**Background**

Restaurants are short of serving staff. They need a self-driving robot that carries dishes from the kitchen to the table, and used crockery back. Guests take their food from it themselves. It is a middle-priced product; 2,000 a year will be built.

**Goals**

- Carry 10 kg on each of at least two levels. A third 10 kg level can be added later without drilling.
- One level takes the house tray (400 x 292 mm), with 350 mm clear over its middle for bottles. Another takes 250 mm plates, with 130 mm clear.
- Guests can reach in from either side.
- Travel at 1 m/s, and stand and drive on slopes of 5 degrees in any direction.
- Cross sills and dips of 8 mm fully loaded, ahead and astern.
- Work 12 hours on one charge at a mean draw of 40 W. Recharge within 8 hours, by cord or unattended at a dock.
- Avoid people, chair legs and table edges. Stop when touched at foot height on any side, and have an emergency stop.
- Greet guests with a face, and let staff enter the table at the robot.

**Constraints**

- Pass gaps of 550 mm and turn round within 650 mm.
- Height at most 1,350 mm, so that staff see over it; mass at most 60 kg.
- Indoor use on mopped floors. Spilt drink must not reach the electrics.
- The restaurants' ceilings carry infrared position labels, which the robot must use.
- The restaurants' chargers are for 48 V batteries.
- A technician changes the battery on site with hand tools, with the robot standing.

**Design reasoning**

**1. What the floor and the load ask**

I take 50 kg for the robot and 30 kg for three full levels: 80 kg, or 785 N. Climbing 5 degrees takes 785 x sin 5° = 68 N, rolling at 2% takes 16 N, and speeding up at 0.5 m/s² takes 40 N. That is 124 N, or 62 N a wheel with two driven wheels.

**2. Turning inside 650 mm: driven wheels in the middle**

Two driven wheels on the centre line, steered by their difference, turn the robot about its own middle. The farthest points, the corners of the face and of the screen, then sweep a circle of about 560 mm. With the axle 160 mm further back the nose would stand 430 mm ahead of it and sweep 860 mm, so that layout loses. Four casters, 160 mm ahead of and behind the axle, carry the rest.

**3. Keeping grip between four casters: sprung wheels**

Rigid middle wheels would hang free in a dip. Each wheel therefore sits on its own arm, pivoted 100 mm ahead of the axle, and moves 9.6 mm up and down (100 x sin 5.5°).

- The spring gives 2.4 N/mm x 38 mm = 91 N at a lever of 148 mm. At the wheel that is 135 N; with about 37 N of its own weight each wheel presses with 172 N.
- The arms share no shaft. A common one would twist against the springs, and a bump under one wheel would unload the other.
- The pivot lies only 55 mm above the floor, so each newton of pull changes the wheel's load by 55/100 = 0.55 N. Driving ahead adds load; driving astern takes it away.
- The wheel stands 49 mm outside its arm, and the bushes' middles are 37 mm apart: 172 x 49/37 = 228 N a bush. With half of the pivot's own load, (172 - 37 - 91)/2 = 22 N, that is 250 N, or 3 MPa on 12 x 7 mm.

**4. Turning the wheels: hub motors**

At a radius of 85 mm, 62 N needs 5.3 N m. A bought 48 V hub motor gives 6 N m rated and 16 peak, and 1 m/s is only 112 rpm. A geared motor would have to ride on the arm and stand out inward, where the damper's tower is. The price is that the motor drawn has no friction brake: the driver holds the wheels, and without power relays short the motors' phases.

**5. Food reachable from both sides: a closed loop**

A single mast would hold each shelf as a cantilever, with 98 N x 0.2 m = 20 N m at its root, and would leave no second end for a face. A loop carries each shelf at both ends and gives a front for the face and a rear for the screen.

- Two bent tubes, 25 x 15 x 2 mm, make four uprights. A push at 1.1 m that tips the full robot is at most 785 x 0.185/1.1 = 132 N. Rails tie the uprights together 90 mm apart, so at their feet, 0.58 m lower, each is pulled or pushed with 132 x 580/90/2 = 425 N. It stands 141 mm outside the riser that carries it: up to 60 N m, or some 270 MPa where the tube is pierced for the riser's screw. That is above the yield point of mild steel, and an upright's quarter of two full shelves and the loop, about 30 kg, adds 74 N x 0.141 m = 10 N m, or 47 MPa. So the tubes are of S355 (355/317 = 1.1), as mild steel would fall 26% short. That is little to spare, so a thicker tube is to be worked out; this joint and the 4 mm neck plate under the risers are to be tested.
- The shelf is an ABS moulding on a 3 mm aluminium plate. With 98 N in the middle of 356 mm, and 330 mm wide, the plate has about 18 MPa and sags about 2 mm.
- The lowest level is a round tub. Threads for a third shelf are already in the rails.

**6. A base in storeys**

An 8 mm steel plate, 28 mm above the floor, carries wheels and casters. Hexagon posts, 200 mm long, lift a deck for computer and boards, and four more lift the neck plate. The battery lies low, at 106 to 164 mm. The neck plate is sealed to the skirt and drains through a hose to the floor, so a spill from the food bay passes the electrics below it by. The depth camera and the tray sensors lie above it.

**7. Seeing, and being touched**

- A lidar looks through the lit slot between base and skirt, over about 240 degrees. A depth camera in the collar looks for table edges, and ultrasonic and infrared rangers add near range.
- A camera under the crown reads the ceiling labels.
- Two rubber switch strips go all round at 28 to 49 mm. Cushions carry them 10 mm beyond the bumper ahead and 10 mm beyond the screen astern.
- The stop button has one contact for each of two relays in the motor supply.
- Two dark red panes close notches at the bumper's lower corners.

**8. Cables**

Everything for the loop passes one sealed 61-pole connector in the neck plate. Motor leads leave through the hollow axles in a free bow. The service panel's leads have slack, so it can be laid aside.

**9. Making 2,000 a year**

- *Covers, liners, skirt:* injection-moulded ABS, mostly 3 mm. Vacuum forming would need every boss and lap bonded on. Moulding asks for draft, leaning seams and slides for the sensor openings.
- *Plates and brackets:* laser-cut steel (aluminium under the shelf), bent where needed, without tools of their own; the pivot brackets are sawn from channel.
- *Posts and pivot shafts:* turned from bar. *Swing arms:* milled aluminium 6061.
- *Frame:* the tubes lie free in forks of the rails, so the jig and not the bends places each rail. All holes are drilled after welding, and peelable shims take up the rest.
- *Mats:* silicone. *Windows:* acrylic and polycarbonate.
- *Bought:* hub motors, dampers, casters, battery, driver, converters, computer, sensors, screen, switches.

**10. Order of assembly**

1. Pivots, arms, dampers, towers and motors on the base plate.
2. Casters on their brackets, battery cradle and hood, driver and converters.
3. Plinth with switch strips, posts, deck with lidar, base covers.
4. Computer, boards, neck plate, drain hose.
5. Skirt, before the wider loop goes on; then the frame.
6. Liners, head bridge, shells, cap, face, screen.
7. Shelf, battery, service panel, hatch, mats.

*Battery change:* two panel screws, the plug and two keeper screws; the pack then slides out astern.

**11. Check against the brief**

- 10 kg a level: met on the shelf, with 18 MPa where its plate bears about 190; the creep of the tub's 3 mm ABS floor is still to be worked out. Third level possible: met, by the threads in the rails.
- Tray and bottles: met; the shelf is 410 mm long, with 443 mm clear over its middle, though only about 220 mm once a third level hangs above it; whether bottles must fit then too, in a taller loop, I ask the buyer. Plates: met, on a 280 mm mat with 145 mm clear.
- Reach from both sides: met.
- 1 m/s: met; 5.3 N m at 112 rpm is 62 W of the motor's 200 W.
- 5 degree slope: the drive meets it while it has power; without power the robot creeps, so standing there is missed until it has brakes. Sideways, one side's casters lift at (weight - 344 N) x 80 mm. With the centre of mass estimated at 264 mm that is 5.2 degrees empty, and about 4.8 with 10 kg on a third level alone; past that the springs hold it. With 2.4 x (148/100)² = 5.3 N/mm at each wheel they resist a lean with 5.3 x (185 x 370 + 80 x 160) N mm a radian, or 7.5 N m a degree; the weight adds (589 - 344) N x 0.08 m/4.8 = 4.1. So at 5 degrees it leans 0.2 x 4.1/(7.5 - 4.1) = 0.24 degrees further, and stands on both wheels and two casters. To be tested.
- Sills of 8 mm: two front casters with 220 N on them need 173 N of push. At a friction of 0.6 the wheels give 308 N ahead: met on a dry floor. A freshly mopped one must give 173/(344 + 0.55 x 173) = 0.39: to be tested, with a softer tyre if it slips. Astern they give 155 N: missed. Larger caster wheels would need a larger base, so I ask the buyer whether it may turn round and cross ahead.
- Dips of 8 mm: within the wheels' travel; grip to be tested. The casters climb out of a wide dip as they climb a sill, so astern it is missed too.
- 12 hours: met at 40 W; 13 cells in series give 13 x 3.6 V = 46.8 V on average, so 46.8 V x 14 Ah/40 W = 16.4 h, and 13.1 h once the pack has aged to 80%, when one of 12 Ah would give only 11.2 h. Its 52 cells of 3.5 Ah lie 13 long, two wide and two high, on 241 x 131 x 37 mm in a case of 260 x 140 x 58 mm. The pack must hold 12 h x 40 W/(46.8 V x 0.8) = 12.8 Ah, and 0.32 Ah more for each watt that the brakes and the rear sensor add to the mean draw, so it has 3.7 W to spare for them. The 40 W is to be tested.
- Recharge: 14 Ah/3 A = 4.7 h plus the tail, and 20 minutes for each Ah more: met with a charger of 3 A. Docking: to be tested.
- Avoiding obstacles: ahead to be tested, astern missed. Touch strip all round and emergency stop: fitted, but braking with 155 N from 1 m/s takes 80/(2 x 155) = 0.26 m, far more than the cushions give. A lower speed near people must be worked out; contact force to be tested.
- Face and order entry: met, with two LED eyes and a 7-inch touch screen.
- Width 498 mm, turning circle 560 mm, height 1,200 mm: met.
- Mass: 50 kg estimated, and it may come out some kilograms heavier; to be weighed.
- Spills: drained; to be tested. Only the liner covers the depth camera and the tray sensors' boards, so they need a shield, which isn't drawn yet.
- Ceiling labels: camera fitted; reading to be tested. 48 V charging: the pack fills at 54.6 V; whether the restaurants' chargers end there, and give 3 A, I ask the buyer. Battery change: met.
- Middle price: not costed; to be done before release.

**12. What I accept, and what must change**

- The sprung wheels take load off the casters. Empty, about 12 N m sideways or 23 N m fore and aft rocks the robot; pushed harder, it leans sideways by up to about 2 degrees, onto a stop.
- A slope and a fast curve together lift casters, so the controller must keep speed²/radius below 0.4 m/s², and below 0.1 m/s² on slopes over 2 degrees. Sideways that counts as 2 + 2.3 = 4.3 degrees at most in the first case, and as 5 + 0.6 = 5.6 in the second; there the robot leans 0.8 x 4.1/(7.5 - 4.1) = 1.0 degree further, short of its stop.
- Without power the loaded robot creeps on a slope, at an estimated 0.15 m/s. That can hurt someone, so each hub motor needs a spring-applied brake of at least 1.5 x 68 N x 0.085 m/2 = 4.3 N m, as linings wear and the robot may be heavier; its current adds to the 40 W. Its place is still to be worked out, as the hub has at most 15 mm free beside the stator's web, and so are its lead and its release.
- The face overhangs the front strip by 8 mm, and the sensor band overhangs it by about 3 mm at the sides. Lidar and sonar must keep walls away.
- No range sensor looks astern, so it reverses at 0.1 m/s. It needs one that sees legs and table edges there; its place, its window and its lead are still to be worked out.
- The upper liner's mould shuts at a very flat angle beside the seam, which may wear; this is still open.

**13. Next steps**

The model that follows has no brakes, no rear sensor and no shield against spills; all three steps hold up its release.

1. Ask the buyer all three questions.
2. Draw in the brakes and the shield, work out the thicker tube, and test all three.
3. Find room for the rear sensor, and see that it and the brakes add no more than 3.7 W.

design.py (build123d, millimetres) builds the pieces and their assembly, and ends with product, the parts list, where each made piece names the folder of its shop programs. Its other words: bodies: what moves as one, the first standing still; joins: how the copies of a body hold; joints: a tree, each at 0 in the pose drawn; holds_by: the pair that keeps a setting, or hand, or load; stops: copies that meet at the end of a range; loops: pins that close a linkage; rolls: how it runs on the floor; springs: their two ends; cables: drawn only; order: each copy with the way it comes from, and how far; show: about six seconds of the product at work; along: threaded on before the wire is fixed; prop: only held or worked on; carries: the load of its use; yearly: how many are made in a year; spec: the ratings, loads, sizes and flows of such a product; drives: what moves each axis; tools: tool points with their payload. Part 1 of 4:

FILE: design.py
"""Restaurant delivery robot: a loop with tray shelves on a differential-drive base. The face looks to -y."""

import math
from bisect import bisect
from functools import cache

from build123d import *


WALL = 3  # the large mouldings but the skirt and the loop's outer wall
SHELL_WALL = 3.2
SEAM = 0.6  # gap between neighbouring covers
DRAFT = 1
SHUT_LEAN = 3.5  # of an edge along which the halves of a mould shut
ROOT_R, THIN_ROOT_R, RIB_ROOT_R, SEAT_R = WALL / 2, 1.2, 0.8, 0.5  # inside corners of the mouldings: between walls, at thinner walls, at ribs, and round what lies in a recess
FIT = 0.2  # play round a pane in its opening
EDGE_BREAK = 0.4  # chamfer on the cut edges that a hand meets
BOND = 0.1  # room for glue
LAP, LAP_T, LAP_PLAY = 4, 1.4, 0.15  # lip by which one cover sits in the rebate of the next

# Loop. Control rows of its outer body: height, half width, half length.
LOOP_ROWS = [(496, 166, 166), (512, 173, 187), (545, 205, 209), (595, 285, 228), (670, 330, 242), (780, 340, 247), (900, 340, 250), (985, 335, 251),
             (1065, 320, 237), (1128, 300, 219), (1168, 220, 176), (1191, 115, 108), (1199, 45, 45), (1200, 20, 20)]
NECK_Z, TOP_Z = LOOP_ROWS[0][0], LOOP_ROWS[-1][0]
CAP_SEAM_Z = 1055
LINER_SEAM_Z = 944
# Control rows of the liners, from the seam to the middle: y, z, half width at the crease and at the rim, slope of the section.
LOWER_LINER_ROWS = [(210, LINER_SEAM_Z, 107, 106, 0), (208.5, 850, 108.5, 107.5, 0), (207, 760, 110, 109, -1), (205.5, 680, 111, 110, -5), (195, 618, 112, 111, -17),
                    (169, 567, 117, 114, -44), (118, 546, 134, 141, -76), (58, 542, 148, 163, -88), (0, 542, 153, 172, -90)]
UPPER_LINER_ROWS = [(210, LINER_SEAM_Z + SEAM, 107, 106, 0), (207, 1005, 107.5, 106.5, 6), (198, 1065, 108, 107, 16), (178, 1120, 108, 107.5, 37),
                    (132, 1153, 108, 108, 68), (68, 1166, 108, 108, 83), (0, 1170, 108, 108, 90)]
LINER_FLAT, LINER_FLARE = 84, 6  # half width of the flat, and how far the face falls away to the crease
TONGUE_X, TONGUE_W = 48, 70
STRIP_W, STRIP_H, STRIP_ZS = 128, 9, (580, 743, 960)  # tray sensor windows in the rear wall
STRIP_POST_X, STRIP_POST_H, STRIP_EAR, STRIP_EAR_H, STRIP_EAR_T = 23, 3.5, 14, 4.5, 1.5
STRIP_TAB, STRIP_TAB_Y = (8, 4, 2), 5  # takes the gate, and stands free behind the liner
STRIP_POCKET, STRIP_THIN = (24, 5.5), 1.2
TUB_BOARD_BACK, TUB_BOARD_DOWN = 10.5, 1.4  # the lowest sensor stands upright behind its sloping window
HORN_RUN = 12  # the shells' two horns taper to their tips, where the mould shuts along them
SHELL_RIB_ZS, SHELL_RIB_H, CAP_LAP_X = (610, 990), 9, 54
TUB_R, TUB_TOP = 143, 565  # raised floor of the bottom level
TUB_WELL_Y, SPRUE_HOLE = 45, 8
SHELF_Z, SHELF_T, SHELF_PLAN, SHELF_END = 724, 12, (171, 215, 2.3), 205
FIX_X = 74  # fixings in both walls
SHELF_FIX_ZS, SHELL_FIX_ZS = (696, 929), (717, 892)  # the top shelf is not fitted: its fixings stand empty
PAD_SEAT = 4.4  # thickness of the liner under the upper screws
SHIM = 1  # between each rail and a shell's boss: peeled to 0 to 2 in the frame's gauge
MAT_T, MAT_RECESS, MAT_RIB_PITCH, MAT_BORDER = 2, 1.5, 12, 6

# Face and crown
FACE_Y, FACE_Z = -270, 1061
WINDOW_W, WINDOW_H, WINDOW_R, PANE_T = 118, 52, 14, 2
BEZEL_ROWS = [(FACE_Y, 63, 1031, 1091, 17), (-212, 86, 962, 1108, 32)]  # y, half width, bottom, top, corner
EYE_X, EYE_SIZE, EYE_CORNER, MATRIX = 25, 31, 6, (32, 32, 7.2)
MASK_T = 0.5
EYE_SEAT_Y, EYE_SCREWS = FACE_Y + 11, [(x, FACE_Z - 13) for x in (-48, 48)]  # the eye board is screwed into the bezel from behind
FACE_SEAT_Y, FACE_SCREWS, PLUG_HOLE = -231, [(x, FACE_Z - 20) for x in (-68, 68)], 11  # reached from the bay, through plugged holes in the liner
LENS_XS, LENS_Z, LENS_D = (-25, 0, 25), 1015, 9
CROWN_D, CAMERA_HOLE = 64, 34
CROWN_SCREW_X, CAP_STANDOFF_L = 24.5, 5
STOP_AT, STOP_TILT, STOP_HOLE = (0, 174, 1164.4), 31, 22.5  # on the head's rear slope, in an IEC 60947-5-1 panel hole

# Screen pod on the back of the head
POD_AT, POD_TILT = (0, 248, 1075), 13
POD_W, POD_H, POD_R = 188, 144, 14
SCREEN_W, SCREEN_H, SCREEN_R, SCREEN_UP = 177, 112, 4, 9  # cover glass
LCD = (165, 100, 9)  # the standard 7-inch module, with its board
POD_FACE, SCREEN_SUNK = 3.5, 1.2
POD_SCREWS = [(x, 1016) for x in (-72, 72)]

# Skirt. Control rows: radius, height.
SKIRT_ROWS = [(241, 263), (236, 296), (221, 343), (200, 394), (178, 440), (168, 470), (166, NECK_Z - SEAM)]
HEM_R, HEM_Z = SKIRT_ROWS[0]
COLLAR_Z, COLLAR_END_Y = 447, -20
COLLAR_LEAN = 4.5  # of the collar's end seams, along which the skirt's mould shuts
SKIRT_WALL, COLLAR_TAB_Z, COLLAR_GATE_H, LEDGE_END_Y = 3.5, 449, 8, -30
DEPTH_Z = 474  # depth camera windows
DEPTH_MIDDLE = (24, 26)
DEPTH_SIDE = [(18, 1), (27, -9), (48, -14), (67, -11), (70, 0), (67, 11), (48, 13), (27, 9)]
SKIRT_SCREW_R, SKIRT_SCREW_ANGLES = 146, (-45, 45)
SKIRT_PEG_ANGLES = (135, 225)
HATCH_WIDTHS, HATCH_TOP = (236, 152), 425  # rear hatch over the boards, at the hem and at its top
HATCH_SCREW_X, HATCH_SCREW_H, HATCH_HOLE, HATCH_BRACKET_YS, HATCH_FOOT = 55, 40, 5, (194, 152), (40, -17)
RING_DROP, RING_RISE, RING_T, RING_LIP, RING_INNER = 10, 8, 2.5, 2.2, 212  # light ring
LID_D, LID_Y, LID_Z = 88, -58, 391  # round lid in the right flank
LID_T, LID_LEDGE = 1.7, 6

# Base
BAND_R, BAND_Z, BASE_TOP_Z, SHOULDER_R = 249, 196, 243, 12
PLATEAU = [(112, -100), (258, 132), (258, 260)]  # raised rear of the base top, behind the lidar's fan
RANGER_Z, RANGER_ANGLE = 219, 37.5
SONAR_D, SONAR_MOUTH, SONAR_PITCH = 12, 17, 24
IR_HOLE, IR_PITCH = (11, 14), 21
RANGER_SCREW_R, RANGER_SCREW_X, RANGER_EAR_Z = 224, 28, 228
COVER_ROWS = [(58, 234, 2.56), (195, 245, 2.03)]  # height, half size, fullness of the plan
BUMPER_Z, BUMPER_SPAN = 81, 69
RIB_ZS, RIB_HALF, RIB_PROUD, RIB_SPAN = (115, 177), 13, 9, 68
RIB_RUN_OUT = 9  # degrees: blunter ends would lock in the mould
NOTCH_XS, NOTCH_TOP, CORNER_ANGLE = (122, 188), 97, 39.5  # corner windows
TAB_R, TAB_Z = 220, 187  # tabs by which the covers hang from the base top
END_TAB_ANGLES, SIDE_TAB_ANGLES = (-54, -19, 19, 54), (-12, 12)
PLINTH_PLAN, PLINTH_ZS, PLINTH_LEDGE = (236, 236, 2.6), (28, 57), 17
PLINTH_LIP = (6.3, 8.7)  # its two faces, inside the outline
PLINTH_SCREW_ANGLES = (0, 63, 117, 180, 243, 297)
RIM_H, RIM_PROUD = 21, 10
NOSE, TAIL, NOSE_SPAN = 16, 28, 50  # cushions carry the safety edges out: 10 beyond the bumper ahead, and 10 beyond the screen pod astern
CUSHION_SPANS, EDGE_GAP = {"front": 40, "rear": 42.5}, 1
EDGE_LEAD, REAR_LEAD_ANGLE, EDGE_LEAD_HOLE = (20, -236.2, 44), 121, 5
PORT_W, PORT_H, PORT_Z = 156, 104, 127  # opening for the service panel and the battery

# Chassis
PLATE_Z, PLATE_T = 28, 8
PLATE_TOP = PLATE_Z + PLATE_T
POST_FLATS, POST_L, POST_THREAD = 16, 200, 20
SPIGOT_HOLE, SPIGOT_PLAY, POST_SPIGOT, RISER_SPIGOT = 11, 0.25, 3, 1.5  # posts and risers are piloted in their plates
DECK_Z, DECK_T, DECK_R = PLATE_TOP + POST_L, 4, 208
DECK_TOP = DECK_Z + DECK_T
NECK_PLATE_Z, NECK_PLATE_R, NECK_SEAL = DECK_TOP + POST_L, 171.5, 3  # a sealed floor under the food bay
DRAIN_AT, DRAIN_THREAD, DRAIN_HOSE, DRAIN_END_Z = (98, -31), 10, (12, 9), 22
NECK_PLATE_TOP = NECK_PLATE_Z + DECK_T
LOWER_POSTS = [(x, y) for x in (-97, 97) for y in (-80, 80)]
UPPER_POSTS = [(x, y) for x in (-108, 108) for y in (-50, 50)]
DECK_SCREWS = [(x * s, y) for s in (-1, 1) for x, y in ((70, -112), (190, 4))]
RISER_FLATS, RISER_L, HOOP_X, RISER_Y = 22, 75, 45, 85
RISERS = [(x, y) for x in (-HOOP_X, HOOP_X) for y in (-RISER_Y, RISER_Y)]
LIDAR_Y, LIDAR_D, LIDAR_H, LIDAR_TOP = -168, 56, 51, 258

# Upper frame
TUBE_W, TUBE_D, TUBE_T, TUBE_BEND_R = 25, 15, 2, 80
HOOP_Z = NECK_PLATE_TOP + RISER_L
HOOP_KNEE_Z, HOOP_LEANS, HOOP_TOP = 693, (14, 1), 956  # it leans outward below the knee, and a little above it
HOOP_HOLE, HOOP_ACCESS = 12, 17  # over the risers' spigots; all the frame's holes are drilled in one jig after welding
RAIL_Y, RAIL_T, RAIL_W = 213.5, 3, 168
RAIL_ZS = ((680, 733), (874, 947))
# The uprights lie free in forks of the rails, so the welding jig places each rail from the frame's feet, whatever the bends have given.
TUBE_FLOAT, FORK_PLAY, TINE_W, TINE_REACHES = 2.2, 0.05, 9, (17, 24)
BRIDGE_T, BRIDGE_W, BRIDGE_SCREW_Z = 2, 116, 985
BRIDGE_SET, SHELF_SET = 3, 3  # slots: the bridge is set in height, and the shelf takes up the span between the walls
BRIDGE_Y = RAIL_Y + RAIL_T
BRIDGE_ROWS = [(BRIDGE_Y, 975), (BRIDGE_Y, 1057), (196, 1124), (108, 1174)]  # its inner face: y, z
BRIDGE_Z = BRIDGE_ROWS[-1][1]
LINER_BOSSES = [(x, y) for x in (-42, 42) for y in (-88, 88)]
BRACKET_T, SPACER_L = 3, 10  # shelf brackets
RIVET_NUTS, CLINCH_NUTS = {4: (6, 8.5), 5: (7, 11)}, {4: (5.4, 7.9), 5: (6.4, 8.7)}  # by thread: hole, and length as set or body

# Drive wheels and their suspension
WHEEL_R, TYRE_W, TRACK, HUB_R, TREADS = 85, 46, 370, 64, 24
STATOR_R, AIR_GAP, MAGNET_T, BACK_IRON = 53, 0.6, 2.4, 3.5  # the back iron carries all the flux, as the shell round it is aluminium
ROTOR_BORE = 2 * (STATOR_R + AIR_GAP + MAGNET_T + BACK_IRON)
AXLE_D, AXLE_FLATS, BEARING_D, BEARING_W, BEARING_X = 17, 14, 35, 10, 16  # 6003 bearings
ARM_X, ARM_W, ARM_H, ARM_Z = 136, 29, 27, WHEEL_R + AXLE_FLATS / 2
ARM_KNEE_Y, ARM_BEND_R = -56, 23  # cranked down to a low pivot, so that driving and braking change the wheel's load little
PIVOT_Y, PIVOT_Z, PIVOT_D, BUSH_D, BUSH_L = -100, 55, 12, 14, 7
# Each arm is pinned to a short pivot shaft of its own, so that each wheel follows the floor by itself.
ARM_BORE, CROSS_PIN_D, CROSS_PIN_L = PIVOT_D + 0.03, 4, 26
SWING = 5.5  # degrees each way: 10 at the wheel
CLAMP_T, CLAMP_SCREW_Y = 12, 18  # its two screws are tightened to 12 N m
CHANNEL = (40, 35, 4, 60)  # pivot bracket, a length of channel: width, height, wall, length
CHANNEL_Y, CHANNEL_SCREW_Y, CHANNEL_HOLES = PIVOT_Y + 17, PIVOT_Y + 27, (18, 22)
DOWEL_D, DOWEL_L, DOWEL_YS = 5, 12, (PIVOT_Y - 6, PIVOT_Y + 38)
DAMPER_Y, DAMPER_L, EYE_BORE, EYE_SLEEVE, EYE_W, FORK_W = 48, 104, 8, 10, 10, 11
# 2.4 N/mm: each wheel bears 172 N on a flat floor, 119 in a dip and 225 on a sill, and the casters bear the rest
SPRING_D, SPRING_WIRE, SPRING_COILS, SPRING_FREE, SPRING_FITTED, SPRING_SEAT = 25, 2.3, 10, 100, 62, 28
TOWER_X, TOWER_T, TOWER_FOOT_X = 111.5, 6, 76
TOWER_SCREWS = [(86, -8), (86, 50)]
BUFFER_D, BUFFER_H, DROOP_Y = 20, 15, -41
TILT, SLANT = math.tan(math.radians(SWING)), 1 / math.cos(math.radians(SWING))
BUFFER_TOP = PIVOT_Z + (ARM_Z + ARM_H / 2 - PIVOT_Z) * SLANT + (BUFFER_D / 2 - PIVOT_Y) * TILT + BUFFER_H
DROOP_TOP = PIVOT_Z + (ARM_Z - ARM_H / 2 - PIVOT_Z) * SLANT - (DROOP_Y + 5 - PIVOT_Y) * TILT

# Casters
CASTER_X, CASTER_Y, CASTER_H, CASTER_R, CASTER_TRAIL, CASTER_HOLES, CASTER_ROOM = 80, 160, 96, 37.5, 15, 45, 114
CASTERS = [(x, y) for y in (-CASTER_Y, CASTER_Y) for x in (-CASTER_X, CASTER_X)]
YOKE_T, YOKE_CORNERS, YOKE_POSTS = 8, [(164, 120), (164, 146), (114, 192)], [(-150, 133), (0, 178), (150, 133)]  # the rear caster bracket
YOKE_TOP = CASTER_H + YOKE_T
CASTER_POSTS = [(x, end * y) for end in (-1, 1) for x, y in YOKE_POSTS]

# Electrics in the base
SHEET_T = 2
# The battery lies on the caster brackets, between foam pads, and slides out astern once the service panel and its keeper are off.
BATTERY, BATTERY_Y, BATTERY_Z = (140, 260, 58), -6, YOKE_TOP + SHEET_T
PAD, PAD_FITTED, HOOD_PADS, STOP_H = (100, 20, 6), 4, [(0, -105), (0, 95)], 25
BAY_W, BAY_YS = BATTERY[0] + 1, [BATTERY_Y + end * (BATTERY[1] / 2 + PAD_FITTED) for end in (-1, 1)]
HOOD_Z, HOOD_L = BATTERY_Z + BATTERY[2] + PAD_FITTED, 272
HOOD_TOP = HOOD_Z + SHEET_T
HOOD_HOLES, KEEPER_SCREWS = (164, 256), [(-25, 162), (25, 162)]
DRIVER, DRIVER_AT, DRIVER_HOLES = (110, 90, 32), (0, 40), (124, 70)
CONVERTER, CONVERTERS, CONVERTER_HOLES = (58, 50, 24), [(-36, -43), (36, -43)], 64
BATTERY_PLUG = (54, 146)  # in its rear end: x, z
PANEL_Y, PANEL_T, PANEL_PLAY, PANEL_SCREWS = 220, 4, 3, [(-20, 88), (20, 88)]
FOOT_W, FOOT_TOP, FOOT_SCREWS = 64, 102, [(-20, 202.5), (20, 202.5)]
KEY_AT, JACK_AT, BEACON_AT, DOCK_Z, DOCK_HOLES, DOCK_REACH = (34, 148), (-34, 148), (0, 150), 114, 84, 32
LIDAR_HOLES, LIDAR_BRACKET_HOLES = 43, (96, 36)
COMPUTER_AT, COMPUTER_HOLES = (0, -30), (164, 80)
FAN_AT, FAN_HOLES = (0, 57), 50  # 60 mm fan
SPEAKERS, SPEAKER_HOLES = [(-152, 50), (152, 50)], 42
DECK_WAYS, DECK_WAY_D, TRUNK_AT = [(-65, 58), (65, 58)], 40, (0, 0)
NECK_SOCKET_D, NECK_SOCKET_HOLES, NECK_SOCKET_UNDER, NECK_PLUG_TOP = 45, 48, 22, 36
BOARD_T, STANDOFF_L, STANDOFF_HOLE = 1.6, 10, 4.2
POWER_AT, POWER_BOARD, POWER_HOLES = (60, 128), (124, 80), (116, 72)
SENSOR_AT, SENSOR_BOARD, SENSOR_HOLES = (-58, 127), (100, 70), (92, 62)
TRAY_BOARD, TRAY_BOARD_HOLE, BOARD_HOLE, BOARD_CORNER = (56, 16), 2.7, 3.2, 3
EYE_BOARD, EYE_BOARD_CORNER, EYE_BOARD_HOLES = (WINDOW_W - 5, WINDOW_H - 5), WINDOW_R - 2, [(x, z - FACE_Z) for x, z in EYE_SCREWS]
# Keyed sockets on the boards
POWER_PLUGS = {"battery": (-46, -29.5), "main switch": (-10, -34), "driver": (46, -29.5), "charge socket": (-46, 33), "dock": (-35, 33),
               "logic converter": (-24, 33), "computer converter": (-13, 33), "control": (0, 34), "dock receiver": (13, 34), "front edge": (23, 34), "rear edge": (-34.5, 24.5),
               "run signal": (32, 34), "stop button": (45, 34), "right brake": (36, 13), "left brake": (51, 13)}
SENSOR_PLUGS = {"supply": (-34, -27), "sonar": (-21, -27), "right ranger": (-8, -27), "left ranger": (4, -27), "computer": (17, -27), "fan": (30, -27), "control": (42, 0),
                "tray 1": (-33, 27), "tray 2": (-20, 27), "tray 3": (-7, 27), "eyes": (8, 27), "touch": (22, 27), "light ring": (33, 27)}
EYE_PLUGS, TRAY_PLUGS = {"eyes": (0, -15)}, {"tray": (0, 0)}
CAMERA_BACK_Y, CAMERA_SCREW_X, CAMERA_FOOT_Y = -106, 22, -124
LABEL_CAMERA_HOLES = 42
# Keyed plugs on the bought units: width, thickness, and the length that stands out
PLUGS = {"Battery plug": (16, 9, 24), "Power plug": (16, 9, 6), "Signal plug": (12, 7, 6), "Sensor plug": (9, 4.6, 6)}
PLUG_IN, PLUG_KEY, PLUG_GRIP = 5, 2, 0.05
LEADS_Z, CONVERTER_LEADS_Z, PORTS_Z = HOOD_TOP + 16, HOOD_TOP + 10, DECK_TOP + 30

# What it carries
TRAY, TRAY_LIP, TRAY_T = (292, 400, 22), 5, 2.5
JUG_AT, JUG_ROWS = (5, 50), [(52, 0), (67, 38), (58, 82), (48, 125), (45, 160), (52, 208)]
JUG_RINGS = [(45.8, 136), (45.1, 144), (44.6, 152)]  # beads round its neck: radius, height

ON_FLOOR = (Align.CENTER, Align.CENTER, Align.MIN)
HANGING = (Align.CENTER, Align.CENTER, Align.MAX)
CLEAR = {2: 2.4, 2.2: 2.5, 2.9: 3.2, 3: 3.4, 3.5: 4, 4: 4.5, 4.2: 4.8, 5: 5.5, 6: 6.6, 8: 9}  # clearance holes
PILOT = {2.2: 1.75, 2.9: 2.3, 3.5: 2.8, 4.2: 3.35}  # for screws that form their thread


# ---- Curves and bodies that the covers are cut from


def blend(rows, t):
    """The row at t (0 to 1) on a cubic B-spline that runs from the first control row to the last."""
    beyond = lambda end, next_to_it: [2 * a - b for a, b in zip(end, next_to_it)]
    padded, s = [beyond(rows[0], rows[1]), *rows, beyond(rows[-1], rows[-2])], t * (len(rows) - 1)
    k = min(int(s), len(rows) - 2)
    u = s - k
    weights = ((1 - u) ** 3, 3 * u**3 - 6 * u**2 + 4, -3 * u**3 + 3 * u**2 + 3 * u + 1, u**3)
    return [sum(w * v for w, v in zip(weights, column)) / 6 for column in zip(*padded[k : k + 4])]


def steps(first, last, count):
    return [first + (last - first) * k / count for k in range(count + 1)]


def around(radius, angle):
    """A place in plan, at an angle from straight ahead toward +x."""
    return radius * math.sin(math.radians(angle)), -radius * math.cos(math.radians(angle))


def plan_radius(size, fullness, angle):
    return size / sum(abs(v) ** fullness for v in around(1, angle)) ** (1 / fullness)


def across(y):
    """The plane at y whose own x and y are the robot's x and z; it looks ahead."""
    return Plane.XZ.offset(-y)


def plan(a, b, fullness=2, z=0):
    """An oval at height z: fullness 2 is an ellipse, 3 a well rounded square."""
    turns = steps(0, 360, 40)[:-1]
    points = [around(plan_radius(1, fullness, t + 90), t + 90) for t in turns]
    with BuildSketch(Plane.XY.offset(z)) as oval:
        with BuildLine():
            add(Edge.make_spline([Vector(a * x, b * y) for x, y in points], periodic=True, parameters=list(range(41))))
        make_face()
    return oval.sketch


def loop_row(t, inset=0):
    """Height, half width and half length of the loop's body, so far inside its skin."""
    (z, a, b), low, high = (blend(LOOP_ROWS, min(max(t + d, 0), 1)) for d in (0, -0.002, 0.002))
    dz, da, db = (q - p for p, q in zip(low, high))
    run = math.hypot(dz, db)
    return z + inset * db / run, a - inset * dz / run, b - inset * dz / run


LOOP_SKIN = [loop_row(t) for t in steps(0, 1, 520)]


def within_loop(point):
    k = bisect(LOOP_SKIN, point.Z, key=lambda row: row[0])
    if not 0 < k < len(LOOP_SKIN):
        return False
    low, high = LOOP_SKIN[k - 1 : k + 1]
    _, a, b = (p + (q - p) * (point.Z - low[0]) / (high[0] - low[0]) for p, q in zip(low, high))
    return math.hypot(point.X / a, point.Y / b) < 1


@cache
def loop_body(inset=0):
    """The loop as one solid, before its sides are opened. It runs on a little below the neck."""
    rows = [loop_row(t, inset) for t in steps(0, 1, 39)]
    rows.insert(0, [2 * a - b for a, b in zip(*rows[:2])])
    with BuildPart() as body:
        loft([plan(a, b, z=z) for z, a, b in rows])
    return body.part


def liner_station(rows, t):
    """A liner's section: its plane (x across, y from the visible face into the wall), the crease and the rim."""
    y, z, crease, rim, slope = blend([*rows, *((-y, z, c, r, 2 * rows[-1][4] - s) for y, z, c, r, s in rows[-2::-1])], t)
    origin, out = Vector(0, y, z), Vector(0, 1, 0).rotate(Axis.X, slope)
    near, far = 0, 80
    while far - near > 0.001:
        middle = (near + far) / 2
        near, far = (middle, far) if within_loop(origin + out * middle + Vector(rim, 0, 0)) else (near, middle)
    return Plane(origin, (1, 0, 0), Vector(1, 0, 0).cross(out)), Vector(crease, LINER_FLARE), Vector(rim, near)


def liner_section(rows, t):
    """A shallow channel whose two flanges cover the edges of the outer shells."""
    plane, crease, rim = liner_station(rows, t)
    chord = rim - crease
    way = chord.normalized().rotate(Axis.Z, -math.degrees(math.asin(WALL / chord.length)))
    behind = way.rotate(Axis.Z, 90)
    knee = Vector((LINER_FLAT + crease.X) / 2, 0)
    under = (crease - knee).normalized().rotate(Axis.Z, 90)
    corner, back = crease + (behind + under) * (WALL / (1 + behind.dot(under))), Vector(0, WALL)
    with BuildSketch(plane) as section:
        with BuildLine():
            Bezier((LINER_FLAT, 0), knee, crease)
            Polyline(crease, rim - behind * WALL, rim, corner)
            Bezier(corner, knee + back, (LINER_FLAT, WALL))
            mirror(about=Plane.YZ)
            Line((-LINER_FLAT, 0), (LINER_FLAT, 0))
            Line((-LINER_FLAT, WALL), (LINER_FLAT, WALL))
        make_face()
    return section.sketch


def liner_body(rows):
    with BuildPart() as body:
        loft([liner_section(rows, t) for t in steps(0, 1, 6 * (len(rows) - 1))])
        plane, crease, _ = liner_station(rows, 0.5)
        backs = [plane.from_local_coords((side * (crease.X - WALL), crease.Y + WALL)) for side in (-1, 1)]
        fillet([body.edges().sort_by_distance(back)[0] for back in backs], ROOT_R)
    return body.part


def strip_seat(z):
    """The plane on the rear liner's visible face at this height; it looks into the wall."""
    rows = UPPER_LINER_ROWS if z > LINER_SEAM_Z else LOWER_LINER_ROWS
    t = min(steps(0, 0.8, 1600), key=lambda t: abs(blend(rows, t)[1] - z))
    here, ahead = (Vector(0, *blend(rows, t + d)[:2]) for d in (0, 0.001))
    out = (ahead - here).normalized().cross(Vector(1, 0, 0))
    return Plane(here, (1, 0, 0), out if out.Y > 0 else -out)


STRIP_SEATS = [strip_seat(z) for z in STRIP_ZS]


@cache
def side_opening():
    """The surface on which the outer wall ends, all round one side, just behind the liners' flanges."""
    rim = []
    for rows, places in ((LOWER_LINER_ROWS, steps(0, 1, 64)), (UPPER_LINER_ROWS, steps(1, 0, 36)[1:-1])):
        for t in places:
            plane, crease, edge = liner_station(rows, t)
            rim.append(plane.from_local_coords(edge + (edge - crease).normalized().rotate(Axis.Z, 90) * SEAM / 2))
    inward = [(Vector(0, 0, p.Z - max(p.Z - CAP_SEAM_Z, 0) ** 2 / 100) - p).normalized() for p in rim]
    curves = [Edge.make_spline([p + d * reach for p, d in zip(rim, inward)], periodic=True, parameters=list(range(len(rim) + 1))) for reach in (-6, 14)]
    return Face.make_surface_from_curves(*curves)


def loop_wall(at, size, rebate):
    """The part of the loop's outer wall that lies in a box standing at this place, less its rebate."""
    with BuildPart() as wall:
        with Locations(at):
            Box(*size, align=ON_FLOOR)
        add(loop_body(), mode=Mode.INTERSECT)
        add(loop_body(SHELL_WALL), mode=Mode.SUBTRACT)
        add(rebate, mode=Mode.SUBTRACT)
    band = wall.solid()
    for side in (side_opening(), side_opening().mirror(Plane.YZ)):
        band = min(band.split(side, Keep.ALL), key=lambda s: abs(s.center().X))
    return band


def skirt_section(inset=0, thick=WALL):
    """The skirt's wall, cut through at the rear."""
    def side(depth):
        for t in steps(0, 1, 18):
            here, low, high = (Vector(*blend(SKIRT_ROWS, min(max(t + d, 0), 1))) for d in (0, -0.01, 0.01))
            yield here.X - depth / (high - low).normalized().Y, here.Y

    with BuildSketch(Plane.YZ) as section:
        with BuildLine():
            outer, inner = Spline(*side(inset)), Spline(*side(inset + thick))
            Line(outer @ 0, inner @ 0)
            Line(outer @ 1, inner @ 1)
        make_face()
    return section.sketch


@cache
def skirt_room():
    """What lies within the middle of the skirt's wall: bosses and ledges end on it."""
    with BuildPart() as room:
        revolve(skirt_section(WALL / 2, 120), Axis.Z)
    return room.part


def cover_radius(angle, z, ribs):
    (z0, size0, full0), (z1, size1, full1) = COVER_ROWS
    share = (z - z0) / (z1 - z0)
    fade = min(max((RIB_SPAN - abs(angle)) / RIB_RUN_OUT, 0), 1)
    swell = sum(math.cos(math.pi / 2 * min(abs(z - rib) / RIB_HALF, 1) ** 1.3) ** 2 for rib in ribs) * RIB_PROUD * fade**2 * (3 - 2 * fade)
    return plan_radius(size0 + (size1 - size0) * share, full0 + (full1 - full0) * share, angle) + swell


def cover_wall(first, last, low, high, ribs=(), inset=0, thick=WALL):
    """A piece of the wall below the band, between two angles and two heights."""
    heights = steps(low, high, 38 if ribs else 4)
    sections = []
    for angle in steps(first, last, round((last - first) / (3 if ribs else 6))):
        lean = lambda z: math.hypot(1, cover_radius(angle, z + 0.5, ribs) - cover_radius(angle, z - 0.5, ribs)) ** 0.5
        sides = [[Vector(cover_radius(angle, z, ribs) - depth * lean(z), z) for z in heights] for depth in (inset, inset + thick)]
        with BuildSketch(Plane.XZ.rotated((0, 0, angle - 90))) as section:
            with BuildLine():
                add([Edge.make_spline(side, parameters=heights) for side in sides])
                Line(sides[0][0], sides[1][0])
                Line(sides[0][-1], sides[1][-1])
            make_face()
        sections.append(section.sketch)
    with BuildPart() as wall:
        loft(sections)
    return wall.part


def sector(radius, span, z):
    """A slice of a disc, so many degrees to each side of straight ahead."""
    with BuildSketch(Plane.XY.offset(z)) as piece:
        with BuildLine():
            arc = ThreePointArc(*(around(radius, a) for a in (-span, 0, span)))
            Polyline(arc @ 0, (0, 0), arc @ 1)
        make_face()
    return piece.sketch


def peg(d, length, taper=0.6):
    """A drafted round that grows from d at z = 0."""
    with BuildPart() as part:
        Cone(d / 2, d / 2 + length * math.tan(math.radians(taper)), length, align=ON_FLOOR)
    return part.part


def bosses(seats, screw, length, room=None):
    """Screw bosses that start on their seats and run, cored all the way, into the wall round this room."""
    with BuildPart() as part:
        with Locations(*seats):
            add(peg(2 * screw, length))
            add(peg(PILOT[screw], length, -0.55), mode=Mode.SUBTRACT)
        if room:
            add(room, mode=Mode.INTERSECT)
    return part.part


def facing(at, way):
    return Plane(at, z_dir=way).location


def edges_at(part, z):
    """The edges that lie level at this height."""
    return part.edges().filter_by(lambda edge: all(abs((edge @ t).Z - z) < 0.001 for t in (0, 0.3, 0.6, 1)))


def roots(part, places, z):
    """The circles in which the pegs or holes at these places meet a wall at this height."""
    circles = edges_at(part, z).filter_by(GeomType.CIRCLE)
    return [circles.filter_by(lambda edge: (edge.arc_center - Vector(x, y, z)).length < 0.1).sort_by(SortBy.RADIUS)[-1] for x, y, *_ in places]


# ---- Loop


def cap_lap(play):
    """The room in which the shells' lips stand, on both sides of the face and the screen."""
    with BuildPart() as room:
        with BuildSketch(Plane.XZ), Locations(*both_sides([(CAP_LAP_X - play + 50, CAP_SEAM_Z)])):
            Trapezoid(100, 2 * LAP, 60)
        extrude(amount=300, both=True)
        add(loop_body(SHELL_WALL / 2 - play), mode=Mode.INTERSECT)
    return room.part


def outer_shell():
    """The front half of the outer wall, with a lip that the head cap sits on, and two ribs through the bosses that the frame's rails are screwed to."""
    low, high = SHELL_RIB_ZS
    seats = [facing((x, -(RAIL_Y + RAIL_T + SHIM), z), (0, -1, 0)) for x in (-FIX_X, FIX_X) for z in SHELL_FIX_ZS]
    with BuildPart() as rebate:
        with Locations((0, 0, CAP_SEAM_Z - SEAM / 2)):
            Box(400, 700, 3 * LAP, align=ON_FLOOR)
        add(cap_lap(0), mode=Mode.SUBTRACT)
    with BuildPart() as ribs:
        with BuildSketch(Plane((0, -RAIL_Y, (low + high) / 2), (1, 0, 0), (0, -1, 0)).offset(-10)), GridLocations(2 * FIX_X, 1, 2, 1):
            Rectangle(1.1, high - low)
        extrude(amount=50, taper=-0.55)
        add(loop_body(WALL - 0.5), mode=Mode.INTERSECT)
        add(loop_body(WALL + SHELL_RIB_H), mode=Mode.SUBTRACT)
        with Locations(*seats):
            Hole(3, 40)
        with Locations(*(facing((x, -(RAIL_Y + 13), SHELF_FIX_ZS[0]), (0, 1, 0)) for x in (-FIX_X, FIX_X))):
            add(peg(9, 12, 45), mode=Mode.SUBTRACT)  # room for the shelf's screws
    with BuildPart() as shell:
        add(loop_wall((0, -(150 + SEAM / 2), NECK_Z), (360, 300, CAP_SEAM_Z + 2 * LAP - NECK_Z), rebate.part))
        tip, rise = shell.faces().sort_by(Axis.Y)[-1].bounding_box(), HORN_RUN * math.tan(math.radians(SHUT_LEAN))
        with BuildSketch(Plane.YZ):
            for z, out in ((NECK_Z, -rise), (tip.max.Z, rise)):
                Polygon((0, z - out), (-1.5 * HORN_RUN, z + out / 2), (0, z + out), align=None)
        extrude(amount=HEM_R, both=True, mode=Mode.SUBTRACT)
        add(bosses(seats, 4.2, 40, loop_body(WALL / 2)))
        add(ribs.part)
    return shell.part


def cable_notch(y, wide, deep):
    with BuildSketch(across(y)) as notch:
        Polygon(*mirrored([(wide / 2, CAP_SEAM_Z - deep), (wide / 2 + deep / 10, CAP_SEAM_Z)]), align=None)
        fillet(notch.vertices().group_by(Axis.Y)[0], 5)
    return notch.sketch


def make_front_shell():
    seats = [facing((x, FACE_SEAT_Y, z), (0, -1, 0)) for x, z in FACE_SCREWS]
    with BuildPart() as pads:
        with Locations(*seats):
            add(peg(8, 10))
        add(loop_body(WALL / 2), mode=Mode.INTERSECT)
    with BuildPart() as shell:
        add(outer_shell())
        add(pads.part)
        with Locations(*seats):
            add(peg(CLEAR[3.5], 10), mode=Mode.SUBTRACT)
        extrude(cable_notch(-228, 75, 48), 25, taper=-SHUT_LEAN, mode=Mode.SUBTRACT)  # way to the face
    return shell.part


def make_rear_shell():
    seats = [facing((x, 226, z), (0, 1, 0)) for x, z in POD_SCREWS]
    with BuildPart() as shell:
        add(outer_shell().rotate(Axis.Z, 180))
        add(bosses(seats, 3.5, 25, loop_body(WALL / 2)))
        with Locations(*seats):
            add(peg(PILOT[3.5] + 0.1, 25, -0.55), mode=Mode.SUBTRACT)
        extrude(cable_notch(250, 58, 41), 25, taper=SHUT_LEAN, mode=Mode.SUBTRACT)  # way to the screen
    return shell.part


CROWN_SEAT_Z = TOP_Z - 1 - PANE_T
CAP_WELLS = [(x, 0, BRIDGE_Z + BRIDGE_T) for x in (-CROWN_SCREW_X, CROWN_SCREW_X)]
STOP_SEAT = Pos(STOP_AT) * Rot(-STOP_TILT, 0, 0)


def head_cap_moulding():
    """Two wells stand on the head bridge. Its standoffs reach through their floors, so the screws tighten on steel."""
    with BuildPart() as cap:
        add(loop_wall((0, 0, CAP_SEAM_Z + SEAM / 2), (260, 600, 200), cap_lap(LAP_PLAY)))
        with Locations((0, 0, CROWN_SEAT_Z - WALL)):
            add(peg(CROWN_D + 2, WALL + 0.5, 45))
        with Locations((0, 0, CROWN_SEAT_Z)):
            add(peg(CROWN_D + 2 * FIT, 5), mode=Mode.SUBTRACT)
        with Locations(*CAP_WELLS):
            add(peg(11.5, CROWN_SEAT_Z - 1 - CAP_WELLS[0][2]))
            add(peg(STANDOFF_HOLE + 0.8, CAP_STANDOFF_L), mode=Mode.SUBTRACT)
            with Locations((0, 0, CAP_STANDOFF_L - BRIDGE_T)):
                add(peg(8, 25), mode=Mode.SUBTRACT)
        with Locations(STOP_SEAT * Rot(180, 0, 0)):  # a flat for the stop button
            add(peg(31, 2.8, 45))
            with Locations((0, 0, SHELL_WALL)):
                add(peg(28, 3, 45), mode=Mode.SUBTRACT)
    return cap.part


def make_head_cap():
    with BuildPart() as cap:
        add(head_cap_moulding())
        with Locations((0, 0, CROWN_SEAT_Z)):
            Hole(CAMERA_HOLE / 2, 5)
        with Locations(STOP_SEAT):
            Hole(STOP_HOLE / 2, 5)
    return cap.part


def strip_opening(plane):
    with BuildSketch(plane) as outline:
        RectangleRounded(STRIP_W + 2 * FIT, STRIP_H + 2 * FIT, 2 + FIT)
    return outline.sketch


def level(seat):
    return Plane(seat.origin, seat.x_dir, (0, 1, 0))


def liner_tongue(side, play=0):
    """The two tongues on the lower liner's edge; with play, their rebates in the upper liner."""
    front = LOWER_LINER_ROWS[0][0] + WALL - LAP_T - 0.1 - play
    thick = WALL if play else LAP_T
    with BuildPart() as tongue:
        with BuildSketch(Plane.XY.offset(LINER_SEAM_Z)), Locations(*both_sides([(TONGUE_X, side * (front + thick / 2))])):
            Rectangle(TONGUE_W + 2 * play, thick)
        extrude(amount=LAP + (SEAM if play else 0), taper=DRAFT)
    return tongue.part


TUB_WELLS = [(x, y, HOOP_Z + TUBE_D) for x in (-HOOP_X, HOOP_X) for y in (-TUB_WELL_Y, TUB_WELL_Y)]


def lower_liner_moulding():
    wall, floor_z, foot_z = liner_body(LOWER_LINER_ROWS), TUB_TOP - MAT_RECESS, 520
    with BuildPart() as drum:
        with Locations(facing((0, 0, TUB_TOP), (0, 0, -1))):
            add(peg(2 * TUB_R, TUB_TOP - foot_z, DRAFT))
        add(Pos(0, 0, -WALL / 2) * wall, mode=Mode.SUBTRACT)
    with BuildPart() as hollow:
        with Locations(facing((0, 0, floor_z - WALL), (0, 0, -1))):
            add(peg(2 * (TUB_R - WALL), floor_z - foot_z - 10, DRAFT))
        fillet(edges_at(hollow, floor_z - WALL), ROOT_R)
    with BuildPart() as liner:
        add(wall)
        add(drum.solids().sort_by(Axis.Z)[-1])
        fillet(liner.faces().filter_by(GeomType.CONE).edges().filter_by(GeomType.BSPLINE), ROOT_R)
        add(hollow.part, mode=Mode.SUBTRACT)
        with Locations((0, 0, floor_z)):
            Cylinder(TUB_R - 2.5, 5, align=ON_FLOOR, mode=Mode.SUBTRACT)
        with Locations(*TUB_WELLS):  # wells for the screws into the hoops
            add(peg(15, floor_z - 1 - TUB_WELLS[0][2], DRAFT))
            with Locations((0, 0, WALL)):
                add(peg(10, 30, DRAFT), mode=Mode.SUBTRACT)
            Hole(CLEAR[5] / 2, 5)
        fillet(roots(liner, TUB_WELLS, floor_z - WALL), THIN_ROOT_R)
        extrude(strip_opening(STRIP_SEATS[0]), 5, both=True, mode=Mode.SUBTRACT)
        extrude(strip_opening(level(STRIP_SEATS[1])), 5, both=True, mode=Mode.SUBTRACT)
        for side in (-1, 1):
            add(liner_tongue(side))
            seats = lambda *zs: [facing((x, side * RAIL_Y, z), (0, -side, 0)) for x in (-FIX_X, FIX_X) for z in zs]
            with Locations(*seats(SHELL_FIX_ZS[1])):
                Cylinder(6, WALL, align=ON_FLOOR)  # pads on the upper rail
                Hole(CLEAR[5] / 2, 10)
            with Locations(*seats(SHELL_FIX_ZS[0], SHELF_FIX_ZS[0])):
                Hole(4.5, 10)
            with Locations(*seats(SHELF_FIX_ZS[1])):
                Hole(3, 10)
    return liner.part

def make_lower_liner():
    with BuildPart() as liner:
        add(lower_liner_moulding())
        with Locations((0, 0, TUB_TOP)):
            Hole(SPRUE_HOLE / 2, 3 * WALL)
    return liner.part


def upper_liner_moulding():
    with BuildPart() as liner:
        add(liner_body(UPPER_LINER_ROWS))
        add([liner_tongue(side, LAP_PLAY) for side in (-1, 1)], mode=Mode.SUBTRACT)
        extrude(strip_opening(level(STRIP_SEATS[2])), 5, both=True, mode=Mode.SUBTRACT)
        add(bosses([facing((x, y, BRIDGE_Z), (0, 0, -1)) for x, y in LINER_BOSSES], 3.5, 11.8))
    return liner.part


LINER_CROWN_Z, SPRUE_DIMPLE = liner_station(UPPER_LINER_ROWS, 0.5)[0].origin.Z + WALL, 5.5
FACE_HOLES = [Rot(0, 0, 180) * strip_seat(z).location * Pos(x, 0) * Rot(180, 0, 0) for x, z in FACE_SCREWS]


def make_upper_liner():
    with BuildPart() as liner:
        add(upper_liner_moulding())
        with Locations(*FACE_HOLES):
            Hole(PLUG_HOLE / 2, 2 * WALL)
        with Locations((0, 0, LINER_CROWN_Z)):
            Cone(0, SPRUE_DIMPLE, 0.6 * SPRUE_DIMPLE, mode=Mode.SUBTRACT)  # where the sprue is drilled off
    return liner.part


def strip_pane(pull=Vector(0, 0, 1)):
    """An infrared-clear window with two ears, which lie on the back of the liner."""
    with BuildPart() as pane:
        with BuildSketch():
            RectangleRounded(STRIP_W - 0.8, STRIP_H - 0.2, 2)
        extrude(amount=WALL + BOND, taper=-1.5)
        for side in (-1, 1):
            root = Vector(side * (STRIP_W + STRIP_EAR - 4) / 2, 0, WALL + BOND)
            for up, less in ((0, 0), (STRIP_EAR_T, 0.2)):
                with BuildSketch(Plane(root + pull * up / pull.Z, (1, 0, 0), (0, 0, 1))):
                    Rectangle(STRIP_EAR + 4 - less, STRIP_EAR_H - less)
            loft(ruled=True)
    return pane.part


def posted(pane, tips, reach, wall):
    """A pane with two posts for the tray sensor board, from the plane of their tips into its wall."""
    seats = [tips * facing((x, 0, 0), (0, 0, -1)) for x in (-STRIP_POST_X, STRIP_POST_X)]
    with BuildPart() as posts:
        with Locations(*seats):
            add(peg(4.6, reach))
        split(bisect_by=wall.offset(WALL - 0.5))
    with BuildPart() as strip:
        add([pane, posts.part])
        with Locations(*seats):
            add(peg(PILOT[2.2], 5.4, -0.55), mode=Mode.SUBTRACT)
    return strip.part


BOARD_BEHIND, TUB_BOARD_BEHIND = Pos(0, 0, WALL + STRIP_POST_H), Pos(0, TUB_BOARD_DOWN, TUB_BOARD_BACK)


def make_sensor_strip():
    with BuildPart() as strip:
        add(posted(strip_pane(), BOARD_BEHIND, STRIP_POST_H + 1, Plane.XY))
        with BuildSketch(Plane.XY.offset(STRIP_THIN)):
            RectangleRounded(*STRIP_POCKET, 1)
        extrude(amount=WALL, taper=-3, mode=Mode.SUBTRACT)
        with BuildSketch(Plane.XY.offset(WALL + BOND)):
            with Locations((0, STRIP_TAB_Y)):
                Rectangle(*STRIP_TAB[:2])
        extrude(amount=STRIP_TAB[2], taper=DRAFT)
    return strip.part


def make_tub_sensor_strip():
    """Its pane slopes with the liner, and its posts stand level: the beam runs 13 above the mat."""
    slope = level(STRIP_SEATS[0]).location.inverse() * STRIP_SEATS[0].location
    with BuildPart() as strip:
        add(posted(slope * strip_pane(slope.inverse().z_axis.direction), TUB_BOARD_BEHIND, TUB_BOARD_BACK + 1, Plane(slope)))
        split(bisect_by=across(STRIP_H / 2))  # a flat for the gate, along the hidden lower edge
    return strip.part


# ---- Shelf and mats


def shelf_outline(inset, z):
    a, b, fullness = SHELF_PLAN
    with BuildSketch(Plane.XY.offset(z)) as outline:
        add(plan(a - inset, b - inset, fullness))
        Rectangle(3 * a, 2 * (SHELF_END - inset), mode=Mode.INTERSECT)
    return outline.sketch


SHELF_SCREWS = [(x, y) for x in (-38, 38) for y in (-178, 178)]
SHELF_PLATE_T, SHELF_SEAT = 3, 6.5


def make_shelf():
    under = SHELF_T - MAT_RECESS - 2.5
    with BuildPart() as hollow:
        loft([shelf_outline(WALL, 0), shelf_outline(WALL + 0.3, under)], ruled=True)
        fillet(hollow.edges().filter_by_position(Axis.Z, 1, under - 1), 2 * WALL)
        fillet(edges_at(hollow, under), ROOT_R)
    with BuildPart() as shelf:
        loft([shelf_outline(0, 0), shelf_outline(0.4, SHELF_T - 1.5), shelf_outline(1.8, SHELF_T)], ruled=True)
        add(hollow.part, mode=Mode.SUBTRACT)
        extrude(shelf_outline(MAT_BORDER, SHELF_T), -MAT_RECESS, mode=Mode.SUBTRACT)
        with BuildSketch(Plane.XY.offset(under)):  # ribs that lie on the plate
            with GridLocations(1, 50, 1, 7):
                Rectangle(220, 1.6)
        extrude(amount=SHELF_PLATE_T - under, taper=DRAFT)
        fillet(edges_at(shelf.edges(Select.LAST), under), RIB_ROOT_R)
        for z, width, high, mode in ((SHELF_PLATE_T, 15, under + 0.5, Mode.ADD), (SHELF_SEAT, 10.6, SHELF_T, Mode.SUBTRACT), (SHELF_PLATE_T, CLEAR[5], SHELF_T, Mode.SUBTRACT)):
            with BuildSketch(Plane.XY.offset(z)), Locations(*SHELF_SCREWS):  # slotted wells for the screws
                SlotCenterToCenter(SHELF_SET, width, rotation=90)
            extrude(amount=high - z, taper=-DRAFT, mode=mode)
            if mode == Mode.ADD:
                fillet(edges_at(shelf.edges(Select.LAST), under), THIN_ROOT_R)
    return shelf.part


def ribbed_mat(outline, ribbed):
    with BuildPart() as ribs:
        with BuildSketch(Plane.XZ):
            with Locations((0, MAT_T + 0.25)), GridLocations(MAT_RIB_PITCH, 1, 27, 1):
                Trapezoid(10.5, 1.5, 19)
        extrude(amount=SHELF_END, both=True)
        extrude(ribbed, 2 * MAT_T, mode=Mode.INTERSECT)
    with BuildPart() as mat:
        extrude(outline, MAT_T)
        add(ribs.part)
    return mat.part


def make_shelf_mat():
    return ribbed_mat(shelf_outline(MAT_BORDER + 0.5, 0), shelf_outline(MAT_BORDER + 3, 0))


def make_tub_mat():
    with BuildPart() as mat:
        add(ribbed_mat(plan(TUB_R - 3, TUB_R - 3), plan(TUB_R - 5.5, TUB_R - 5.5)))
        add(peg(18, 1, -45), mode=Mode.SUBTRACT)  # over the tub's plug
    return mat.part


# ---- Face and screen


def bezel_body(inset):
    """The face's hump, from its front to well inside the loop."""
    (y0, *front), (y1, *back) = BEZEL_ROWS
    sections = []
    for y in (y0 + inset, y1 + inset):
        half, low, high, corner = (a + (b - a) * (y - y0) / (y1 - y0) for a, b in zip(front, back))
        low += inset * math.hypot(1, (back[1] - front[1]) / (y1 - y0))
        with BuildSketch(across(y)) as section:
            with Locations((0, (low + high - inset) / 2)):
                RectangleRounded(2 * (half - inset), high - inset - low, corner - inset)
        sections.append(section.sketch)
    with BuildPart() as body:
        loft(sections, ruled=True)
    return body.part


CHIN_WAY = Vector(0, BEZEL_ROWS[1][0] - FACE_Y, BEZEL_ROWS[1][2] - BEZEL_ROWS[0][2])
LENS_SEATS = [Plane(Vector(x, FACE_Y, BEZEL_ROWS[0][2]) + CHIN_WAY * ((LENS_Z - BEZEL_ROWS[0][2]) / CHIN_WAY.Z), (1, 0, 0), CHIN_WAY.cross(Vector(1, 0, 0))) for x in LENS_XS]


def face_bezel_moulding():
    """All its screws go in from behind: the window stays bonded when the face comes off."""
    window_seat = FACE_Y + PANE_T + MASK_T
    with BuildPart() as room:
        add(bezel_body(2.5))
        split(bisect_by=across(window_seat + 2.5), keep=Keep.BOTTOM)
        fillet(room.faces().sort_by(Axis.Y)[0].edges(), THIN_ROOT_R)
    with BuildPart() as bezel:
        add(bezel_body(0))
        fillet(bezel.faces().sort_by(Axis.Y)[0].edges(), 3)
        add(room.part, mode=Mode.SUBTRACT)
        add(bosses([facing((x, FACE_SEAT_Y, z), (0, -1, 0)) for x, z in FACE_SCREWS], 3.5, FACE_SEAT_Y - window_seat - 1, bezel_body(1.5)))
        add(loop_body(), mode=Mode.SUBTRACT)
        with BuildSketch(across(window_seat)), Locations((0, FACE_Z)):
            RectangleRounded(WINDOW_W + 2 * FIT, WINDOW_H + 2 * FIT, WINDOW_R + FIT)
        extrude(amount=5, mode=Mode.SUBTRACT)
        with BuildSketch(across(window_seat)), Locations(*both_sides([(EYE_X, FACE_Z)])):
            RectangleRounded(MATRIX[0] + 2, MATRIX[1] + 2, 1)
        extrude(amount=-WALL, mode=Mode.SUBTRACT)
        with Locations(*(facing((x, EYE_SEAT_Y, z), (0, -1, 0)) for x, z in EYE_SCREWS)):
            add(peg(5.8, EYE_SEAT_Y - window_seat - 1))
            add(peg(PILOT[2.9], 10, -0.55), mode=Mode.SUBTRACT)
    return bezel.part


def make_face_bezel():
    with BuildPart() as bezel:
        add(face_bezel_moulding())
        with Locations(*LENS_SEATS):
            Hole(LENS_D / 2, 3)
        with Locations(facing((0, FACE_Y, FACE_Z), (0, -1, 0))):
            Hole(SPRUE_HOLE / 2, 2 * WALL)
    return bezel.part


POD = Plane(POD_AT, (-1, 0, 0), Vector(0, 1, 0).rotate(Axis.X, POD_TILT))
POD_WELL_Y = 244


def pod_section(w, h, corner, up=0, back=0, spread=0):
    """An outline on the pod's face, carried straight ahead by back and grown by spread."""
    with BuildSketch(Plane(POD.origin - Vector(0, back, 0), POD.x_dir, POD.z_dir)) as section, Locations((0, up)):
        RectangleRounded(w + 2 * spread, h + 2 * spread, corner + spread)
    return section.sketch


def make_screen_pod():
    with BuildPart() as room:
        loft([pod_section(POD_W, POD_H, POD_R, 0, POD_FACE, -2.5), pod_section(POD_W, POD_H, POD_R, 0, 63, 0.5)], ruled=True)
        fillet(room.faces().sort_by(Axis.Y)[-1].edges(), ROOT_R)
    with BuildPart() as pod:
        loft([pod_section(POD_W, POD_H, POD_R), pod_section(POD_W, POD_H, POD_R, 0, 60, 3)], ruled=True)
        fillet(pod.faces().sort_by(Axis.Y)[-1].edges(), 3)
        add(room.part, mode=Mode.SUBTRACT)
        with Locations(*(facing((x, 230, z), (0, 1, 0)) for x, z in POD_SCREWS)):
            add(peg(12, 29.8))
            with Locations((0, 0, POD_WELL_Y - 230)):
                add(peg(8, 30), mode=Mode.SUBTRACT)
            add(peg(CLEAR[3.5], 30), mode=Mode.SUBTRACT)
        add(loop_body(), mode=Mode.SUBTRACT)
        loft([pod_section(SCREEN_W, SCREEN_H, SCREEN_R, SCREEN_UP, back, 0.5) for back in (-1, SCREEN_SUNK)], mode=Mode.SUBTRACT)
        loft([pod_section(*LCD[:2], 0, SCREEN_UP, back, 1.2) for back in (0, 5)], mode=Mode.SUBTRACT)
    return pod.part


# ---- Skirt


HATCH_SEATS = [facing((x, y, z), (0, 1, 0)) for y, z in zip(HATCH_BRACKET_YS, (DECK_TOP + HATCH_SCREW_H, NECK_PLATE_Z - HATCH_SCREW_H)) for x in (-HATCH_SCREW_X, HATCH_SCREW_X)]


def hatch_prism(inset):
    """The hatch's outline, carried through the skirt's rear."""
    low, high = (w / 2 - inset for w in HATCH_WIDTHS)
    with BuildPart() as prism:
        with BuildSketch(across(140)) as outline:
            Polygon(*mirrored([(low, HEM_Z - 1.5 + 2 * inset), (high, HATCH_TOP - inset)]), align=None)
            fillet(outline.vertices().group_by(Axis.Y)[-1], 12 - inset)
        extrude(amount=-110, taper=0.6)
    return prism.part


def hatch_moulding():
    with BuildPart() as wells:
        with Locations(*HATCH_SEATS):
            add(peg(13, 60))
        add(skirt_room(), mode=Mode.INTERSECT)
    with BuildPart() as hatch:
        revolve(skirt_section().rotate(Axis.Z, -45), Axis.Z, 90)
        add(hatch_prism(SEAM), mode=Mode.INTERSECT)
        add(wells.part)
        with Locations(*HATCH_SEATS), Locations((0, 0, WALL)):
            add(peg(9, 60), mode=Mode.SUBTRACT)
    return hatch.part


def make_hatch():
    with BuildPart() as hatch:
        add(hatch_moulding())
        with Locations(*HATCH_SEATS):
            Hole(HATCH_HOLE / 2, 2 * WALL)
    return hatch.part


def lid_prism(more):
    """The round lid's outline, carried through the skirt's right flank."""
    return facing((-135, LID_Y, LID_Z), (-1, 0, 0)) * peg(LID_D - 1 + 2 * more, 90)


def skirt_flank(inset, thick):
    with BuildPart() as flank:
        revolve(skirt_section(inset, thick).rotate(Axis.Z, 80), Axis.Z, 55)
    return flank.part


def make_skirt_lid():
    """It closes the hand hole by which the computer's front sockets are reached."""
    with BuildPart() as lid:
        add(skirt_flank(0, LID_T))
        add(lid_prism(0), mode=Mode.INTERSECT)
    return lid.part


def make_skirt():
    """Its front is stepped down for the collar; a ledge there and two pegs at the rear stand on the neck plate."""
    top_z = SKIRT_ROWS[-1][1]
    with BuildPart() as ledges:
        with Locations((0, LEDGE_END_Y - HEM_R, NECK_PLATE_TOP)):
            Box(2 * HEM_R, 2 * HEM_R, WALL + 1, align=ON_FLOOR)
        extrude(sector(260, 70, top_z - WALL).rotate(Axis.Z, 180), WALL)
        with BuildSketch(Plane.XY.offset(NECK_PLATE_TOP)):
            Circle(SKIRT_SCREW_R - 10)
            with Locations((0, -SKIRT_SCREW_R + 18)):
                RectangleRounded(150, 52, 5)
        extrude(amount=60, mode=Mode.SUBTRACT)
        with Locations(*((*around(SKIRT_SCREW_R, a), NECK_PLATE_TOP) for a in SKIRT_PEG_ANGLES)):
            add(peg(15, top_z - 1 - NECK_PLATE_TOP, DRAFT))
            with Locations((0, 0, WALL)):
                add(peg(10.5, 60, DRAFT), mode=Mode.SUBTRACT)
        add(skirt_room(), mode=Mode.INTERSECT)
    with BuildPart() as lid_seat:
        add(skirt_flank(-1, LID_T + 1.1) & lid_prism(SEAM))
        fillet(lid_seat.faces().sort_by(SortBy.AREA)[-2:].sort_by(Axis.X)[-1].edges(), SEAT_R)
    with BuildPart() as skirt:
        revolve(skirt_section(0, SKIRT_WALL), Axis.Z)
        add(ledges.part)
        fillet([edge for z in (NECK_PLATE_TOP, top_z - WALL) for edge in edges_at(skirt.edges(Select.NEW), z)], ROOT_R)
        fillet(roots(skirt, SKIRT_SCREWS[2:], top_z - WALL), THIN_ROOT_R)
        add(hatch_prism(0), mode=Mode.SUBTRACT)
        add(lid_seat.part, mode=Mode.SUBTRACT)
        add(lid_prism(-LID_LEDGE), mode=Mode.SUBTRACT)
        with BuildSketch(Plane.XY.offset(COLLAR_Z)), Locations((0, COLLAR_END_Y - HEM_R)):
            Rectangle(2 * HEM_R, 2 * HEM_R)
        extrude(amount=NECK_Z - COLLAR_Z, taper=-COLLAR_LEAN, mode=Mode.SUBTRACT)
        with Locations(*((*around(SKIRT_SCREW_R, a), COLLAR_Z) for a in SKIRT_SCREW_ANGLES)):
            Cylinder(5, COLLAR_TAB_Z - COLLAR_Z, align=ON_FLOOR)
        with Locations(*((*around(SKIRT_SCREW_R, a), NECK_PLATE_TOP) for a in SKIRT_SCREW_ANGLES + SKIRT_PEG_ANGLES)):
            add(peg(CLEAR[4.2], 7), mode=Mode.SUBTRACT)
    return skirt.part


def depth_panes(play):
    with BuildSketch(across(-120)) as panes:
        with BuildLine():
            Spline(*((x + play * (x - 46) / 24, DEPTH_Z + z * (1 + play / 12)) for x, z in DEPTH_SIDE), periodic=True)
        make_face()
        mirror(about=Plane.YZ)
        with Locations((0, DEPTH_Z)):
            RectangleRounded(DEPTH_MIDDLE[0] + 2 * play, DEPTH_MIDDLE[1] + 2 * play, 5)
    return panes.sketch


def slotted_tabs(places, z, room):
    """Tabs that reach straight back from a cover's wall, each with an open slot for a screw."""
    with BuildPart() as tab:
        with BuildSketch(across(7)):
            Rectangle(16, WALL - 0.15)
        extrude(amount=70, taper=-0.55)
        with BuildSketch():
            with BuildLine():
                end = CenterArc((0, 0), 2.5, 180, 180)
                Polyline(end @ 0, (-2.8, 8), (2.8, 8), end @ 1)
            make_face()
        extrude(amount=WALL, both=True, mode=Mode.SUBTRACT)
    with BuildPart() as tabs:
        with Locations(*((x, y, z + WALL / 2) for x, y in places)):
            add(tab.part)
        add(room, mode=Mode.INTERSECT)
    return tabs.part


COLLAR_END = Plane((0, COLLAR_END_Y - SEAM, COLLAR_Z), (1, 0, 0), Vector(0, -1, 0).rotate(Axis.X, -COLLAR_LEAN))
COLLAR_GATE_Y = COLLAR_END.from_local_coords((0, NECK_Z - COLLAR_GATE_H - COLLAR_Z)).Y


def make_collar():
    low, high = COLLAR_Z + SEAM, SKIRT_ROWS[-1][1] - 0.1
    with BuildSketch(Plane.YZ) as bevels:  # both edges fall away inward, for draft
        Polygon((156, low + 3.5), (186, low - 1.7), (186, high + 3.5), (156, high - 1.7), align=None)
    with BuildPart() as collar:
        revolve(skirt_section() & bevels.sketch, Axis.Z)
        split(bisect_by=COLLAR_END)
        split(bisect_by=across(COLLAR_GATE_Y))  # a flat for the gate, at the top of each end
        extrude(depth_panes(FIT), 80, mode=Mode.SUBTRACT)
        add(slotted_tabs([around(SKIRT_SCREW_R, a) for a in SKIRT_SCREW_ANGLES], COLLAR_TAB_Z, skirt_room()))
    return collar.part
